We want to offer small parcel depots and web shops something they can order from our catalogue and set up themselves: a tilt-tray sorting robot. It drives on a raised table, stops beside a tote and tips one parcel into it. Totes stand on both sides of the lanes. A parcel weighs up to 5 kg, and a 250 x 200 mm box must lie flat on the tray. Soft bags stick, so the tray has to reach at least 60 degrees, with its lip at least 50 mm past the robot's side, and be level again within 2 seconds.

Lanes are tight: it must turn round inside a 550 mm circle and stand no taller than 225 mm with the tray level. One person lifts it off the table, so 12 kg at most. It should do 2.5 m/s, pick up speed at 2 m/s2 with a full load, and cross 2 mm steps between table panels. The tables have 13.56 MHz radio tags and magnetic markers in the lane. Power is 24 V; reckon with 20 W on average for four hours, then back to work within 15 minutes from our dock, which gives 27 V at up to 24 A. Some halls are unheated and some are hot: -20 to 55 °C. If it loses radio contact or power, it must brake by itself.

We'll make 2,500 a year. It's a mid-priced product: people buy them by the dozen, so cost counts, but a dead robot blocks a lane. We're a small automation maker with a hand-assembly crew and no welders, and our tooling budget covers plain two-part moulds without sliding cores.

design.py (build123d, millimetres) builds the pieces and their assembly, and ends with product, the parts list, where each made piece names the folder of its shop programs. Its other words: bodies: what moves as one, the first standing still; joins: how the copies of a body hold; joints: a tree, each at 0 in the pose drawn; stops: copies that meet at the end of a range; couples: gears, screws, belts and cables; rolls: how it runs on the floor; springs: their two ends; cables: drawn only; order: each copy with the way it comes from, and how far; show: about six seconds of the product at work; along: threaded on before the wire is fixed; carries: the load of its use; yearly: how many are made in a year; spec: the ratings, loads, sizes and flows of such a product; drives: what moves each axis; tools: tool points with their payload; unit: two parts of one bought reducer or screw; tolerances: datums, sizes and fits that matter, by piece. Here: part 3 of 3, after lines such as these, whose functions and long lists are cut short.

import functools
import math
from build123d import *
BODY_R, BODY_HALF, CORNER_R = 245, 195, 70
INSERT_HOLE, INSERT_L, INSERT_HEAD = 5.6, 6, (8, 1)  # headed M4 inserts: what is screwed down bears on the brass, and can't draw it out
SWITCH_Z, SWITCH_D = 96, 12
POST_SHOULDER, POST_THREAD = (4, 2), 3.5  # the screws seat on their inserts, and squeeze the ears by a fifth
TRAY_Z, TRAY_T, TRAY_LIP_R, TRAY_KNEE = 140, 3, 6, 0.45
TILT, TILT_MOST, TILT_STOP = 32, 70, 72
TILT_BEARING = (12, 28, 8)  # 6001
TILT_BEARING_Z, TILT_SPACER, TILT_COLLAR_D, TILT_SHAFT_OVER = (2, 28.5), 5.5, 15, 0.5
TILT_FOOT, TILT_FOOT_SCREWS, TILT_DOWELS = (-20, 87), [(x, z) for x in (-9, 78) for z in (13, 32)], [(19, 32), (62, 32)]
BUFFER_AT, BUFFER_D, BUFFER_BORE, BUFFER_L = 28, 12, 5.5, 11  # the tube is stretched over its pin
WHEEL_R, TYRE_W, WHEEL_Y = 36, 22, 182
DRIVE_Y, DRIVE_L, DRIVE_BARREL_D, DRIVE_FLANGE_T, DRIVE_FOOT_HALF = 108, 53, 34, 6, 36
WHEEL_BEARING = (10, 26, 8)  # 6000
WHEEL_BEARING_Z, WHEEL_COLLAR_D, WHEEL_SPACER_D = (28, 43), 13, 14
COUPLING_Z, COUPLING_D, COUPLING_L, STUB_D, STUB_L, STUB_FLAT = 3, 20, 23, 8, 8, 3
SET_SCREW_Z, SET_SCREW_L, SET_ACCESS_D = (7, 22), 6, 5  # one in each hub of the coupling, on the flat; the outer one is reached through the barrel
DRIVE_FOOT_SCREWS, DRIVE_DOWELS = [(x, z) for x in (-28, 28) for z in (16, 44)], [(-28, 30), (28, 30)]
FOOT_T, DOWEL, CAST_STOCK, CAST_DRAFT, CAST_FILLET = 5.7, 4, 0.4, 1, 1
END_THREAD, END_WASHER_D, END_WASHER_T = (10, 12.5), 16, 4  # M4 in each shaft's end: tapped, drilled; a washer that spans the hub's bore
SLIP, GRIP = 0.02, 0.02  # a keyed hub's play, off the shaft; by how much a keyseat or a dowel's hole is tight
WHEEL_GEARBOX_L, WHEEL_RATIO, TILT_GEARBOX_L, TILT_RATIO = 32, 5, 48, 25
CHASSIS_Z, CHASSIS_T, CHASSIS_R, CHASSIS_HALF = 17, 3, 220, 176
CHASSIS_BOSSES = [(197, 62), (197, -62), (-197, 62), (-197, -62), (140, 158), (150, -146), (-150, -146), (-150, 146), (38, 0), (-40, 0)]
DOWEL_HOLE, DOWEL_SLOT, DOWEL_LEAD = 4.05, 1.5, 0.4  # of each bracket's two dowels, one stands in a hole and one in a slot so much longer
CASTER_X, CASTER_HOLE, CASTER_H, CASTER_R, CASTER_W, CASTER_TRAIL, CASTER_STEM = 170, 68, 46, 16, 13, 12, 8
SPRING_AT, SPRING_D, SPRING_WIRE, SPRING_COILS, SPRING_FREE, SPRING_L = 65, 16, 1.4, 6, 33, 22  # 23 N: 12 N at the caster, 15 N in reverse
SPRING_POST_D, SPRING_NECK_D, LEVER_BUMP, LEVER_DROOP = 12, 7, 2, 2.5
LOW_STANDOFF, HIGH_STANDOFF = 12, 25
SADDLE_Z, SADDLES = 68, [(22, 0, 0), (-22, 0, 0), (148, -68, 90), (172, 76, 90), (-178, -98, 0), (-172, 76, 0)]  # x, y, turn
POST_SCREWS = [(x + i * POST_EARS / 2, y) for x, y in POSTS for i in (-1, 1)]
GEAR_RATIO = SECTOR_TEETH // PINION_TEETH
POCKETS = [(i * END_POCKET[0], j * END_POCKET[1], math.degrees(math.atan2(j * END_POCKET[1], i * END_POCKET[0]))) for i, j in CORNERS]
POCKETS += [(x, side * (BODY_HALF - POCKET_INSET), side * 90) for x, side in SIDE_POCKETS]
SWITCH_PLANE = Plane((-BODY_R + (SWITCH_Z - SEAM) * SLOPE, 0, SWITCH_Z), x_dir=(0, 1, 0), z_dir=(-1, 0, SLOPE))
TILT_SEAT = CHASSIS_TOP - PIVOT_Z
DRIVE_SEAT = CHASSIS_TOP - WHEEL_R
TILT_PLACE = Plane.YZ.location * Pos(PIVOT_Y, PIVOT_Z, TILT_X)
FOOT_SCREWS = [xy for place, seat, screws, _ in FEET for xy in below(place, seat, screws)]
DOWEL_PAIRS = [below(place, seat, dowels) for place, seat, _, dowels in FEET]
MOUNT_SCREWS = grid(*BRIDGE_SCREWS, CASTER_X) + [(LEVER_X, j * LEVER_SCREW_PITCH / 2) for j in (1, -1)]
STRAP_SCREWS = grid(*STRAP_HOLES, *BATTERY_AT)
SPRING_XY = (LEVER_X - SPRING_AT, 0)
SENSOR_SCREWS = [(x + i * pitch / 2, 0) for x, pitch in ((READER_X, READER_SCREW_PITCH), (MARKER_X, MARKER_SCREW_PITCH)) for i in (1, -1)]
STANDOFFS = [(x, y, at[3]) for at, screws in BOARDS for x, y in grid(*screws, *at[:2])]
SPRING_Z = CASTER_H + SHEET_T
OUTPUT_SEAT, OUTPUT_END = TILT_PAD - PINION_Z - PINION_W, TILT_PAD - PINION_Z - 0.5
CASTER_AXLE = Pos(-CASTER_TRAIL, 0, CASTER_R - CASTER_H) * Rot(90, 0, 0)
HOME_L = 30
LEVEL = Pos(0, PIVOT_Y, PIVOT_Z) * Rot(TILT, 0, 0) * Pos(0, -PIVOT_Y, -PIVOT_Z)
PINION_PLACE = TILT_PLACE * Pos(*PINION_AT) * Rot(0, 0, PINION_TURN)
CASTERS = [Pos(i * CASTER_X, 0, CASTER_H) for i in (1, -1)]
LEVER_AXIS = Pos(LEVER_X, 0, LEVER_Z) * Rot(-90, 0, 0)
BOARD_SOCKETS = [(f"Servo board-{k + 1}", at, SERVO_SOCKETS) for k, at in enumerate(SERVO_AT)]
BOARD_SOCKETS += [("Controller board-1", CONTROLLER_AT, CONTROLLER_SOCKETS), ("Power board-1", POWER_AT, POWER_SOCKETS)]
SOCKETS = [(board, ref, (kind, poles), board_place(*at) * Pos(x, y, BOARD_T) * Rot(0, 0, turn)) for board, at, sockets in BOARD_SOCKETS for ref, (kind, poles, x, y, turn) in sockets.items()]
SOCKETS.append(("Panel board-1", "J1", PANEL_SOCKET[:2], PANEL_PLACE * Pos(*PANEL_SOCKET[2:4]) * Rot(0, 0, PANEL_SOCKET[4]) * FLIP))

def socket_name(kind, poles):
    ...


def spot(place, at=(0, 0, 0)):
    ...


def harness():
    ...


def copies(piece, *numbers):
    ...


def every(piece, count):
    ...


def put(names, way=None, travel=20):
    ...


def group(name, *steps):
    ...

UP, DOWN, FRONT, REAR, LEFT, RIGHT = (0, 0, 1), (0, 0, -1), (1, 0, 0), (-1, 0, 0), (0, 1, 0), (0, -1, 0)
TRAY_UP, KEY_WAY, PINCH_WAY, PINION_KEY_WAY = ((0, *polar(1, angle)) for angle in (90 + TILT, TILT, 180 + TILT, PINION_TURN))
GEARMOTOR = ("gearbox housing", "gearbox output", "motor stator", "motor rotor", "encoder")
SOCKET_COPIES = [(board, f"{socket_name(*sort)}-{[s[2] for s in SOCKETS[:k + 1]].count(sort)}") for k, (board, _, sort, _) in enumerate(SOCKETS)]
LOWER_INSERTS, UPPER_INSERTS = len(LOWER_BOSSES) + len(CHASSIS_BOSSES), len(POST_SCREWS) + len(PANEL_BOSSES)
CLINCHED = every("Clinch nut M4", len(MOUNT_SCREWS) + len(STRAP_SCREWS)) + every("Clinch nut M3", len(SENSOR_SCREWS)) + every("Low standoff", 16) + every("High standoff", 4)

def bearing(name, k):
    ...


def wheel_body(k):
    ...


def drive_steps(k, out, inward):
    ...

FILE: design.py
def board_steps(board, way=UP, *more):
    return group(board.lower().replace("-", " "), put(board), put([socket for name, socket in SOCKET_COPIES if name == board], way), *more)


def made(piece, material, finish):
    return piece, {"folder": piece.lower().replace(" ", "_"), "material": material, "finish": finish}


def bought(piece, name, finish=None, material=None, grams=None, **more):
    given = {"finish": finish, "material": material, "grams": grams}
    return piece, {"bought": name, **{key: value for key, value in given.items() if value}, **more}


def thread(male, d, pitch, start, end):
    return [{"male": male, "d": d, "pitch": pitch, "from": [0, 0, start], "to": [0, 0, end]}]


def gearmotor(axis, ratio, housing, output, **tapped_end):
    name = f"brushless servo motor 24 V 80 W, 0.19 Nm at 4000 rpm, with Hall sensors, 1024-line encoder and planetary gearbox {ratio}:1"
    looks = (("steel", "steel", housing), ("steel", "steel", output), ("black paint", "aluminium", 250), ("steel", "steel", 90), ("black plastic", "PBT", 20))
    return [bought(f"{axis} {part}", name, *look, **(tapped_end if part == "gearbox output" else {})) for part, look in zip(GEARMOTOR, looks)]


def hinge(name, parent, body, at, axis, **more):
    return {"name": name, "type": "hinge", "on": parent, "moves": body, "at": list(at), "axis": list(axis), **more}


SHELL, SHELL_FINISH, CASTER = "PC-ABS", "#17171a plastic", "swivel caster, 32 x 13 polyurethane wheel on sealed ball bearings, M8 stem, 25 kg, 3 m/s"
LEVER_RANGE = [round(math.degrees(gap / (SPRING_AT + d / 2)), 2) for gap, d in ((-LEVER_DROOP, SPRING_POST_D), (LEVER_BUMP, BUFFER_D))]
WHEEL_SPEED = 4000 * 6 // WHEEL_RATIO
PINION_AXIS = spot(PINION_PLACE)

product = {
    "name": "Tilt-tray parcel sorting robot",
    "yearly": 2500,
    "pieces": dict([
        made("Lower shell", SHELL, SHELL_FINISH),
        made("Upper shell", SHELL, SHELL_FINISH),
        made("Tray", "ABS", "#ffd21a plastic"),
        made("Tray plate", "aluminium 5052-H32", "black paint"),
        made("Tray bush", "free-cutting steel 11SMnPb30", "zinc steel"),
        made("Rest post", "rubber NR", "black rubber"),
        made("Arm", "high-strength steel S700MC", "black paint"),
        made("Tilt shaft", "steel C45", "steel"),
        made("Tilt spacer", "free-cutting steel 11SMnPb30", "zinc steel"),
        made("Sector gear", "steel C45", "blackened steel"),
        made("Pinion", "case-hardening steel 16MnCr5", "blackened steel"),
        made("Tilt bracket", "aluminium A380", "aluminium"),
        made("Stop buffer", "TPU", "black rubber"),
        made("Drive bracket", "aluminium A380", "aluminium"),
        made("Wheel shaft", "steel C45", "steel"),
        made("Wheel spacer", "free-cutting steel 11SMnPb30", "zinc steel"),
        made("End washer", "free-cutting steel 11SMnPb30", "zinc steel"),
        made("Wheel hub", "aluminium 6061-T6", "aluminium"),
        made("Tyre", "TPU", "#626264 rubber"),
        made("Chassis", "aluminium 5052-H32", "aluminium"),
        made("Caster bridge", "galvanised steel DX51D", "zinc steel"),
        made("Caster lever", "galvanised steel DX51D", "zinc steel"),
        made("Lever bracket", "galvanised steel DX51D", "zinc steel"),
        made("Lever pin", "free-cutting steel 11SMnPb30", "zinc steel"),
        made("Spring post", "free-cutting steel 11SMnPb30", "zinc steel"),
        made("Caster spring", "spring steel", "steel"),
        made("Lever buffer", "TPU", "black rubber"),
        made("Battery strap", "galvanised steel DX51D", "zinc steel"),
        made("Battery pad", "foam", "dark grey foam"),
        made("Contact carrier", "PA6-GF30 V0", "black plastic"),
        made("Charging strip", "brass C260", "nickel"),
        *(made(f"{name} board", "FR4", "green plastic") for name in ("Servo", "Controller", "Power", "Panel")),
        *gearmotor("Wheel", WHEEL_RATIO, 160, 70),
        *gearmotor("Tilt", TILT_RATIO, 230, 120, threads=thread(False, 4, 0.7, OUTPUT_END, OUTPUT_END - END_THREAD[0])),
        *(bought(f"{name} bearing {which} ring", f"BEARING {size}") for name, size in (("Wheel", 6000), ("Tilt", 6001)) for which in ("inner", "outer")),
        bought("Wheel circlip", "circlip DIN 472 26 x 1.2", "blackened steel", "spring steel", 1.5, flexible=True),
        bought("Tilt circlip", "circlip DIN 472 28 x 1.2", "blackened steel", "spring steel", 1.7, flexible=True),

        bought("Coupling", "Oldham coupling 20 x 23, D bores 8 x 7, tapped M4 in each hub, 3 Nm", "aluminium", "aluminium", 15,
               threads=[{"male": False, "d": 4, "pitch": 0.7, "from": [COUPLING_D / 2, 0, z - COUPLING_Z], "to": [STUB_FLAT, 0, z - COUPLING_Z]} for z in SET_SCREW_Z]),
        *(bought(piece, f"parallel key DIN 6885 {size}", "steel", "steel") for piece, size in (("Sector key", "B 4x4x18"), ("Arm key", "B 4x4x8"), ("Pinion key", "A 3x3x10"), ("Wheel key", "A 3x3x8"))),
        bought("Caster stem", CASTER, "zinc steel", "steel", 32, threads=thread(True, CASTER_STEM, 1.25, 0, 13)),
        bought("Caster fork", CASTER, "zinc steel", "steel", 26),
        bought("Caster wheel", CASTER, "grey rubber", "polyurethane", 14),
        bought("Battery", "lithium titanate battery pack 24 V 4.4 Ah, 30 A charge, with protection board, balancer and thermistor", "#2456a8 plastic", "PVC", 1800),
        bought("Tag reader", "RFID reader module 13.56 MHz, serial with 3.3 V logic, 5 V 0.5 W", "black plastic", "ABS", 45),
        bought("Marker sensor", "magnetic marker sensor, row of 16 Hall elements, 1 mm resolution, serial with 3.3 V logic, 5 V 0.3 W", "black plastic", "ABS", 25),
        bought("Home switch", "Hall home switch M8x1, back-biased, 5 V, open collector", "nickel", "brass", 10, threads=thread(True, 8, 1, 0, HOME_L - 4)),
        bought("Main switch", "latching push switch 12 mm, 36 V 2 A", "blackened steel", "aluminium", 8, threads=thread(True, SWITCH_D, 0.75, 0, -12)),
        bought("Switch nut", "panel nut M12x0.75, 14 across flats", "nickel", "brass", 1.5, threads=thread(False, SWITCH_D, 0.75, 0, 2.5)),
        bought("Start button", "tactile switch 6 x 6 with a tall cap, 12 V 50 mA", "chrome", "ABS", 1),
        bought("Light pipe", "press-fit light pipe, 12 mm blue lens", "#2fa8ff plastic", "PC", 0.5),
        bought("Antenna", "self-adhesive antenna 2.4 GHz with U.FL lead", "black plastic", "polyimide", 1),
        bought("Tab receptacle", "insulated receptacle 6.3 x 0.8, 30 A", "yellow plastic", "brass", 2),
        bought("Wire saddle", "self-adhesive wire saddle on a stem", "white plastic", "PA6", 2),
        *(bought(socket_name(kind, poles), f"{kind} connector, {poles} poles, {dict(PH=2, XH=3, VH=10, XT60=30)[kind]} A, board socket with its plug",
                 "yellow plastic" if kind == "XT60" else "white plastic", "PA6", 7 if kind == "XT60" else 0.4 * poles) for kind, poles in sorted({s[2] for s in SOCKETS})),
        bought("Post screw, nylon patch lock", "shoulder screw M3, shoulder 4 x 2, low head", "zinc steel", "steel", threads=thread(True, 3, 0.5, 0, -POST_THREAD)),
        bought("Tray screw, nylon patch lock", "ISO10642 M5x12", "blackened steel"),
        bought("Stop pin", "hardened dowel pin ISO 8734 6 m6 x 24", "steel", "steel"),
        bought("Lever bush", "flanged plastic plain bearing 6 x 8 x 4, flange 12 x 1", "grey plastic", "acetal (POM)", 0.2),
        bought("Insert M4", "headed brass heat-set insert M4 x 6, for a 5.6 hole, head 8 x 1", "brass", "brass", 0.9, threads=thread(False, 4, 0.7, 0, -INSERT_L)),
        *(bought(piece, name, "zinc steel" if "screw" in piece else None) for piece, name in {
            "Insert M3": "INSERT M3x4", "Clinch nut M4": "CLINCH M4", "Clinch nut M3": "CLINCH M3",
            "Low standoff": f"STANDOFF M3x{LOW_STANDOFF}", "High standoff": f"STANDOFF M3x{HIGH_STANDOFF}",
            "Shell screw, nylon patch lock": "ISO7380 M4x8", "Chassis screw, nylon patch lock": "ISO7380 M4x8", "Carrier screw, nylon patch lock": "ISO7380 M4x8",
            "Mount screw, thread lock": "ISO7380 M4x8", "Strap screw, thread lock": "ISO7380 M4x8", "Board screw, nylon patch lock": "ISO7380 M3x6", "End screw, thread lock": "ISO7380 M4x12",
            "Gearbox screw, thread lock": "ISO4762 M3x10", "Sensor screw, nylon patch lock": "ISO4762 M3x8", "Foot screw, thread lock": "ISO4762 M4x8", "Set screw, thread lock": f"ISO4026 M4x{SET_SCREW_L}",
            "Pinch screw, thread lock": "ISO4762 M4x20", "Sector screw, thread lock": "ISO4762 M5x16", "Plate dowel": "ISO2338 4x10",
            "Foot dowel": "ISO2338 4x8", "Caster nut": "ISO7040 M8", "Home switch nut": "ISO4035 M8x1",
            "Lever clip": "DIN6799 5"}.items()),
    ]),
    "bodies": {
        "frame": [],
        "left wheel": wheel_body(1),
        "right wheel": wheel_body(2),
        "left rotor": ["Wheel motor rotor-1"],
        "right rotor": ["Wheel motor rotor-2"],
        "tray": ["Tray-1", "Tray plate-1", "Tilt shaft-1", "Sector gear-1", "Sector key-1", "Arm key-1", *every("Tray screw, nylon patch lock", 4), *every("Tray bush", 4),
                 *(name for piece in ("Arm", "Plate dowel", "Pinch screw, thread lock", "Sector screw, thread lock", "Tilt spacer", "Tilt bearing inner ring") for name in every(piece, 2))],
        "pinion": ["Pinion-1", "Pinion key-1", "Tilt gearbox output-1", "End washer-3", "End screw, thread lock-3"],
        "tilt rotor": ["Tilt motor rotor-1"],
        "front fork": ["Caster fork-1"],
        "front caster wheel": ["Caster wheel-1"],
        "caster lever": ["Caster lever-1", "Caster stem-2", "Caster nut-2", *every("Lever bush", 2)],
        "rear fork": ["Caster fork-2"],
        "rear caster wheel": ["Caster wheel-2"],
    },
    "joins": [
        *([name, "Lower shell-1", "press"] for name in every("Insert M4", LOWER_INSERTS)),
        *([name, "Upper shell-1", "press"] for name in every("Insert M3", UPPER_INSERTS) + every("Light pipe", 3)),
        *([name, "Chassis-1", "press"] for name in CLINCHED),
        *([socket, board, "solder"] for board, socket in SOCKET_COPIES + [("Panel board-1", "Start button-1")]),
        *([f"Foot dowel-{k + 1}", bracket, "press"] for k, bracket in enumerate(2 * ["Drive bracket-1"] + 2 * ["Drive bracket-2"] + 2 * ["Tilt bracket-1"])),
        *([f"Wheel bearing inner ring-{k}", f"Wheel shaft-{(k + 1) // 2}", "press"] for k in (1, 2, 3, 4)),
        *(join for k in (1, 2) for join in (
            [f"Tilt bearing inner ring-{k}", "Tilt shaft-1", "press"], [f"Arm-{k}", "Tilt shaft-1", "clamp"], [f"Plate dowel-{k}", f"Arm-{k}", "press"], [f"Lever bush-{k}", "Caster lever-1", "press"],
            [f"Wheel circlip-{k}", f"Drive bracket-{k}", "snap"], [f"Wheel key-{k}", f"Wheel shaft-{k}", "press"], [f"Tyre-{k}", f"Wheel hub-{k}", "overmould"],
            ["Contact carrier-1", f"Charging strip-{k}", "overmould"], [f"Tab receptacle-{k}", f"Charging strip-{k}", "press"])),  # a receptacle grips with springs and latches in the tab's hole
        *([name, "Chassis-1", "glue"] for name in every("Wire saddle", len(SADDLES))),
        ["Tilt circlip-1", "Tilt bracket-1", "snap"],
        ["Sector key-1", "Tilt shaft-1", "press"],
        ["Arm key-1", "Tilt shaft-1", "press"],
        ["Pinion key-1", "Tilt gearbox output-1", "press"],
        ["Stop pin-1", "Tilt bracket-1", "press"],
        ["Stop buffer-1", "Stop pin-1", "press"],
        ["Lever buffer-1", "Spring post-1", "press"],
        ["Lever clip-1", "Lever pin-1", "snap"],
        ["Antenna-1", "Upper shell-1", "glue"],
        ["Battery pad-1", "Battery strap-1", "glue"],
    ],
    "joints": [
        *(hinge(f"{side} {part}", "frame", f"{side} {part}", (0, y, WHEEL_R), LEFT) for side, y in (("left", DRIVE_Y), ("right", -DRIVE_Y)) for part in ("wheel", "rotor")),
        hinge("tilt", "frame", "tray", spot(TILT_PLACE), FRONT, range=[-TILT, TILT_MOST - TILT]),
        hinge("pinion", "frame", "pinion", PINION_AXIS, FRONT),
        hinge("tilt rotor", "frame", "tilt rotor", PINION_AXIS, FRONT),
        hinge("caster lever", "frame", "caster lever", spot(LEVER_AXIS), LEFT, range=LEVER_RANGE, lifted=True),
        hinge("front swivel", "frame", "front fork", spot(CASTERS[0]), UP),
        hinge("rear swivel", "caster lever", "rear fork", spot(CASTERS[1]), UP),
        hinge("front caster wheel", "front fork", "front caster wheel", spot(CASTERS[0] * CASTER_AXLE), LEFT),
        hinge("rear caster wheel", "rear fork", "rear caster wheel", spot(CASTERS[1] * CASTER_AXLE), LEFT),
    ],
    "stops": [
        {"joint": "tilt", "at": -TILT, "between": ["Tray-1", "Rest post-1"]},
        {"joint": "caster lever", "at": LEVER_RANGE[0], "between": ["Caster lever-1", "Spring post-1"]},
        {"joint": "caster lever", "at": LEVER_RANGE[1], "between": ["Caster lever-1", "Lever buffer-1"]},
    ],
    "couples": [
        *({"follows": f"{side} rotor", "drive": f"{side} wheel", "ratio": WHEEL_RATIO, "between": [f"Wheel motor rotor-{k}", f"Wheel gearbox output-{k}"], "unit": True}
          for k, side in ((1, "left"), (2, "right"))),
        {"follows": "pinion", "drive": "tilt", "ratio": -GEAR_RATIO, "between": ["Pinion-1", "Sector gear-1"]},
        {"follows": "tilt rotor", "drive": "pinion", "ratio": TILT_RATIO, "between": ["Tilt motor rotor-1", "Tilt gearbox output-1"], "unit": True},
    ],
    "drives": [
        *({"joint": f"{side} wheel", "by": [f"Wheel motor stator-{k}", f"Wheel motor rotor-{k}"], "rated": 0.9, "peak": 1.8, "speed": WHEEL_SPEED} for k, side in ((1, "left"), (2, "right"))),
        # The servo board's current limit keeps the tilt to its peak; motor and gears could give 33 N m
        {"joint": "tilt", "by": ["Tilt motor stator-1", "Tilt motor rotor-1"], "rated": 12, "peak": 20, "speed": 200},
    ],
    "tools": [{"on": "Tray-1", "at": list(spot(LEVEL, (0, 0, TRAY_Z + TRAY_T))), "payload_kg": 5}],
    "carries": [{"on": ["Tray-1"], "newtons": 49}],
    "springs": [{"copy": "Caster spring-1", "from": ["caster lever", [*SPRING_XY, SPRING_Z]], "to": ["frame", [*SPRING_XY, SPRING_Z + SPRING_L]]}],
    "rolls": {"along": [1, 0, 0], "wheels": [["left wheel", "Tyre-1"], ["right wheel", "Tyre-2"], ["front caster wheel", "Caster wheel-1"], ["rear caster wheel", "Caster wheel-2"]]},
    # Rails. Battery, 24 V, 4.4 Ah: XT60 to the power board and its 30 A fuse. Dock, 27 V, 24 A: strips, XT60, charge relay and an ideal diode, so that the battery never reaches the strips.
    # The battery's voltage is read just behind its fuse, so the controller sees the pack itself, on the dock too.
    # Drive rail, 24 V, 12 A, 24 A peak: precharge, its relay and the stop relay (30 A each); then a 7.5 A fuse and a VH lead of 10 A to each servo board, where it feeds the bridge alone.
    # Stop: at rest the stop relay lays the drive rail on a 1.1 ohm brake resistor, and all three motors brake into it through their bridges' diodes, with or without power.
    # Switched rail, 24 V, 0.5 A, 2 A fuse, fed through a silicon diode each from battery and dock, so that a flat robot wakes on its dock: main switch (2-pole lead), relay coils, 5 V converter
    # and, by way of the controller, the servo boards' 12, 5 and 3.3 V (0.07 A each), which keep their counts and their bus through a stop; off, it stops the drives.
    # 5 V, 0.7 A: 9-pole lead from the power board to the controller, which also carries the switched rail and the relays' commands; the watchdog drops these and the enable line within 50 ms, and latches.
    # Each motor (4 A, 8 A peak, measured both ways): VH lead from its servo board's bridge. Each encoder with its Hall sensors: 8-pole lead to the same board.
    # Each servo board: 5-pole PH lead from the controller (CAN, enable, switched rail), which fits no sensor's socket. Reader, marker sensor, home switch, panel (three lamps, start button) and antenna: one lead each to the controller.
    "cables": harness(),
    "order": [
        *drive_steps(1, LEFT, RIGHT),
        *drive_steps(2, RIGHT, LEFT),
        group("tilt spindle", put("Tilt shaft-1"), put(bearing("Tilt", 1), REAR, 35), put(bearing("Tilt", 2), FRONT, 25)),
        group("tilt gearmotor", put([f"Tilt {part}-1" for part in GEARMOTOR]), put("Pinion key-1", PINION_KEY_WAY, 10)),
        group("home", put("Home switch-1"), put("Home switch nut-1", REAR)),  # the nut goes on from the tip, since the lead has its plug
        *(group(f"arm {k}", put(f"Arm-{k}"), put(f"Plate dowel-{k}", TRAY_UP)) for k in (1, 2)),
        group("tilt unit", put("Tilt bracket-1"), put(copies("Foot dowel", 5, 6), DOWN), put("Stop pin-1", REAR), put("Stop buffer-1", REAR), put("@tilt spindle", FRONT, 70), put("Tilt circlip-1", FRONT),
              put("@tilt gearmotor", FRONT, 65), put(copies("Gearbox screw, thread lock", 9, 10, 11, 12), FRONT, 15), put("@home", FRONT, 45),
              put("Tilt spacer-1", REAR, 30), put("Tilt spacer-2", FRONT), put(["Sector key-1", "Arm key-1"], KEY_WAY, 10), put("Pinion-1", REAR), put("End washer-3", REAR), put("End screw, thread lock-3", REAR),
              put("Sector gear-1", REAR, 25), put("@arm 1", REAR), put(every("Sector screw, thread lock", 2), REAR, 25), put("@arm 2", FRONT), put(every("Pinch screw, thread lock", 2), PINCH_WAY, 30)),
        group("lever", put("Caster lever-1"), put("Lever bush-1", LEFT), put("Lever bush-2", RIGHT)),
        group("running gear", put("Chassis-1"), put(CLINCHED, DOWN, 30), put("@drive 1", UP, 50), put("@drive 2", UP, 50), put("@tilt unit", UP, 50), put("Spring post-1", UP),
              put(every("Foot screw, thread lock", len(FOOT_SCREWS) + 1), DOWN), put(["Caster bridge-1", "Lever bracket-1", "Tag reader-1", "Marker sensor-1", *every("Wire saddle", len(SADDLES))], UP, 40),
              put(every("Mount screw, thread lock", len(MOUNT_SCREWS)) + every("Sensor screw, nylon patch lock", len(SENSOR_SCREWS)), UP),
              put("@lever", UP, 55), put("Lever pin-1", RIGHT, 60), put("Lever clip-1", REAR),  # the pin goes in before the spring loads the lever
              put("Lever buffer-1", UP, 30), put("Caster spring-1", UP, 30), put("End washer-4", UP), put("End screw, thread lock-4", UP),
              *(put([f"Caster {part}-{k}" for part in ("stem", "fork", "wheel")], DOWN, 50) for k in (1, 2)), put(every("Caster nut", 2), UP)),
        group("contacts", put(every("Charging strip", 2)), put("Contact carrier-1", FRONT), put(every("Tab receptacle", 2), FRONT)),
        group("strap", put("Battery strap-1"), put("Battery pad-1", DOWN, 90)),
        *(board_steps(board) for board, _, _ in BOARD_SOCKETS),
        board_steps("Panel board-1", DOWN, put("Start button-1", UP)),
        group("cover", put("Upper shell-1"), put(every("Insert M3", len(POST_SCREWS)) + every("Light pipe", 3), UP), put(copies("Insert M3", 9, 10), DOWN), put(every("Rest post", 4), UP),
              put(every("Post screw, nylon patch lock", len(POST_SCREWS)), UP), put("@panel board 1", DOWN, 70), put(copies("Board screw, nylon patch lock", 21, 22), DOWN), put("Antenna-1", DOWN, 65),
              put("Main switch-1", SWITCH_PLANE.z_dir, 25), put("Switch nut-1", -SWITCH_PLANE.z_dir, 25)),
        put("Lower shell-1"),
        put(every("Insert M4", LOWER_INSERTS), UP),
        put("@running gear", UP, 80),
        put(every("Chassis screw, nylon patch lock", len(CHASSIS_BOSSES)), UP),
        *(put(name, way, 40) for k, way in ((1, LEFT), (2, RIGHT)) for name in (f"@wheel {k}", f"End washer-{k}", f"End screw, thread lock-{k}")),
        put("@contacts", UP, 40),
        put(every("Carrier screw, nylon patch lock", 2), UP),
        *(put("@" + board.lower().replace("-", " "), UP, 60) for board, _, _ in BOARD_SOCKETS),
        put(every("Board screw, nylon patch lock", len(STANDOFFS)), UP),
        put("Battery-1", UP, 70),
        put("@strap", UP, 100),
        put(every("Strap screw, thread lock", len(STRAP_SCREWS)), UP),
        {"put": ["@cover"], "path": [[0, 0, 50], [0, 40, 25], [0, 0, 110]]},
        put(every("Shell screw, nylon patch lock", len(POCKETS)), UP, 70),
        put("Tray plate-1", TRAY_UP),
        put("Tray-1", TRAY_UP, 40),
        put(every("Tray bush", 4), TRAY_UP),
        put(every("Tray screw, nylon patch lock", 4), TRAY_UP),
    ],
    "show": [{"move": {"tilt": -TILT}, "seconds": 0.7}, {"move": {"roll": 450}, "seconds": 1.5}, {"move": {"tilt": TILT_MOST - TILT}, "seconds": 0.8},
             {"move": {"tilt": -TILT}, "seconds": 0.8}, {"move": {"roll": 0}, "seconds": 1.5}, {"move": {"tilt": 0}, "seconds": 0.7}],
    "tolerances": {
        **{piece: {"features": [{"at": [d / 2, 0, z + width / 2], "size": [0, 0.01], "ra": 0.8} for z in seats]}
           for piece, (d, _, width), seats in (("Wheel shaft", WHEEL_BEARING, WHEEL_BEARING_Z), ("Tilt shaft", TILT_BEARING, TILT_BEARING_Z))},
        **{piece: {"datums": [[x, seat, z]], "features": [{"at": [d / 2, 0, z], "size": "H7", "ra": 1.6}, *({"at": [x, seat + 2, z], "d": DOWEL - GRIP, "position": 0.03} for x, z in dowels)]}
           for piece, (_, d, _), seat, (x, z), dowels in (("Drive bracket", WHEEL_BEARING, DRIVE_SEAT, (20, 37), DRIVE_DOWELS), ("Tilt bracket", TILT_BEARING, TILT_SEAT, (40, 20), TILT_DOWELS))},
        "Chassis": {"features": [{"at": [x, y, CHASSIS_T / 2], "d": DOWEL_HOLE, "position": 0.1} for (x, y), _ in DOWEL_PAIRS]},
    },
    "spec": {"size": [2 * BODY_R, None, None], "grams": 10000, "volts": 24, "watts": 20, "run_hours": 4, "celsius": [-20, 55],
             "loads": [{"on": "Tray-1", "newtons": 49, "way": [0, 0, -1], "at": list(spot(LEVEL, (0, 0, TRAY_Z + TRAY_T)))}]},
}
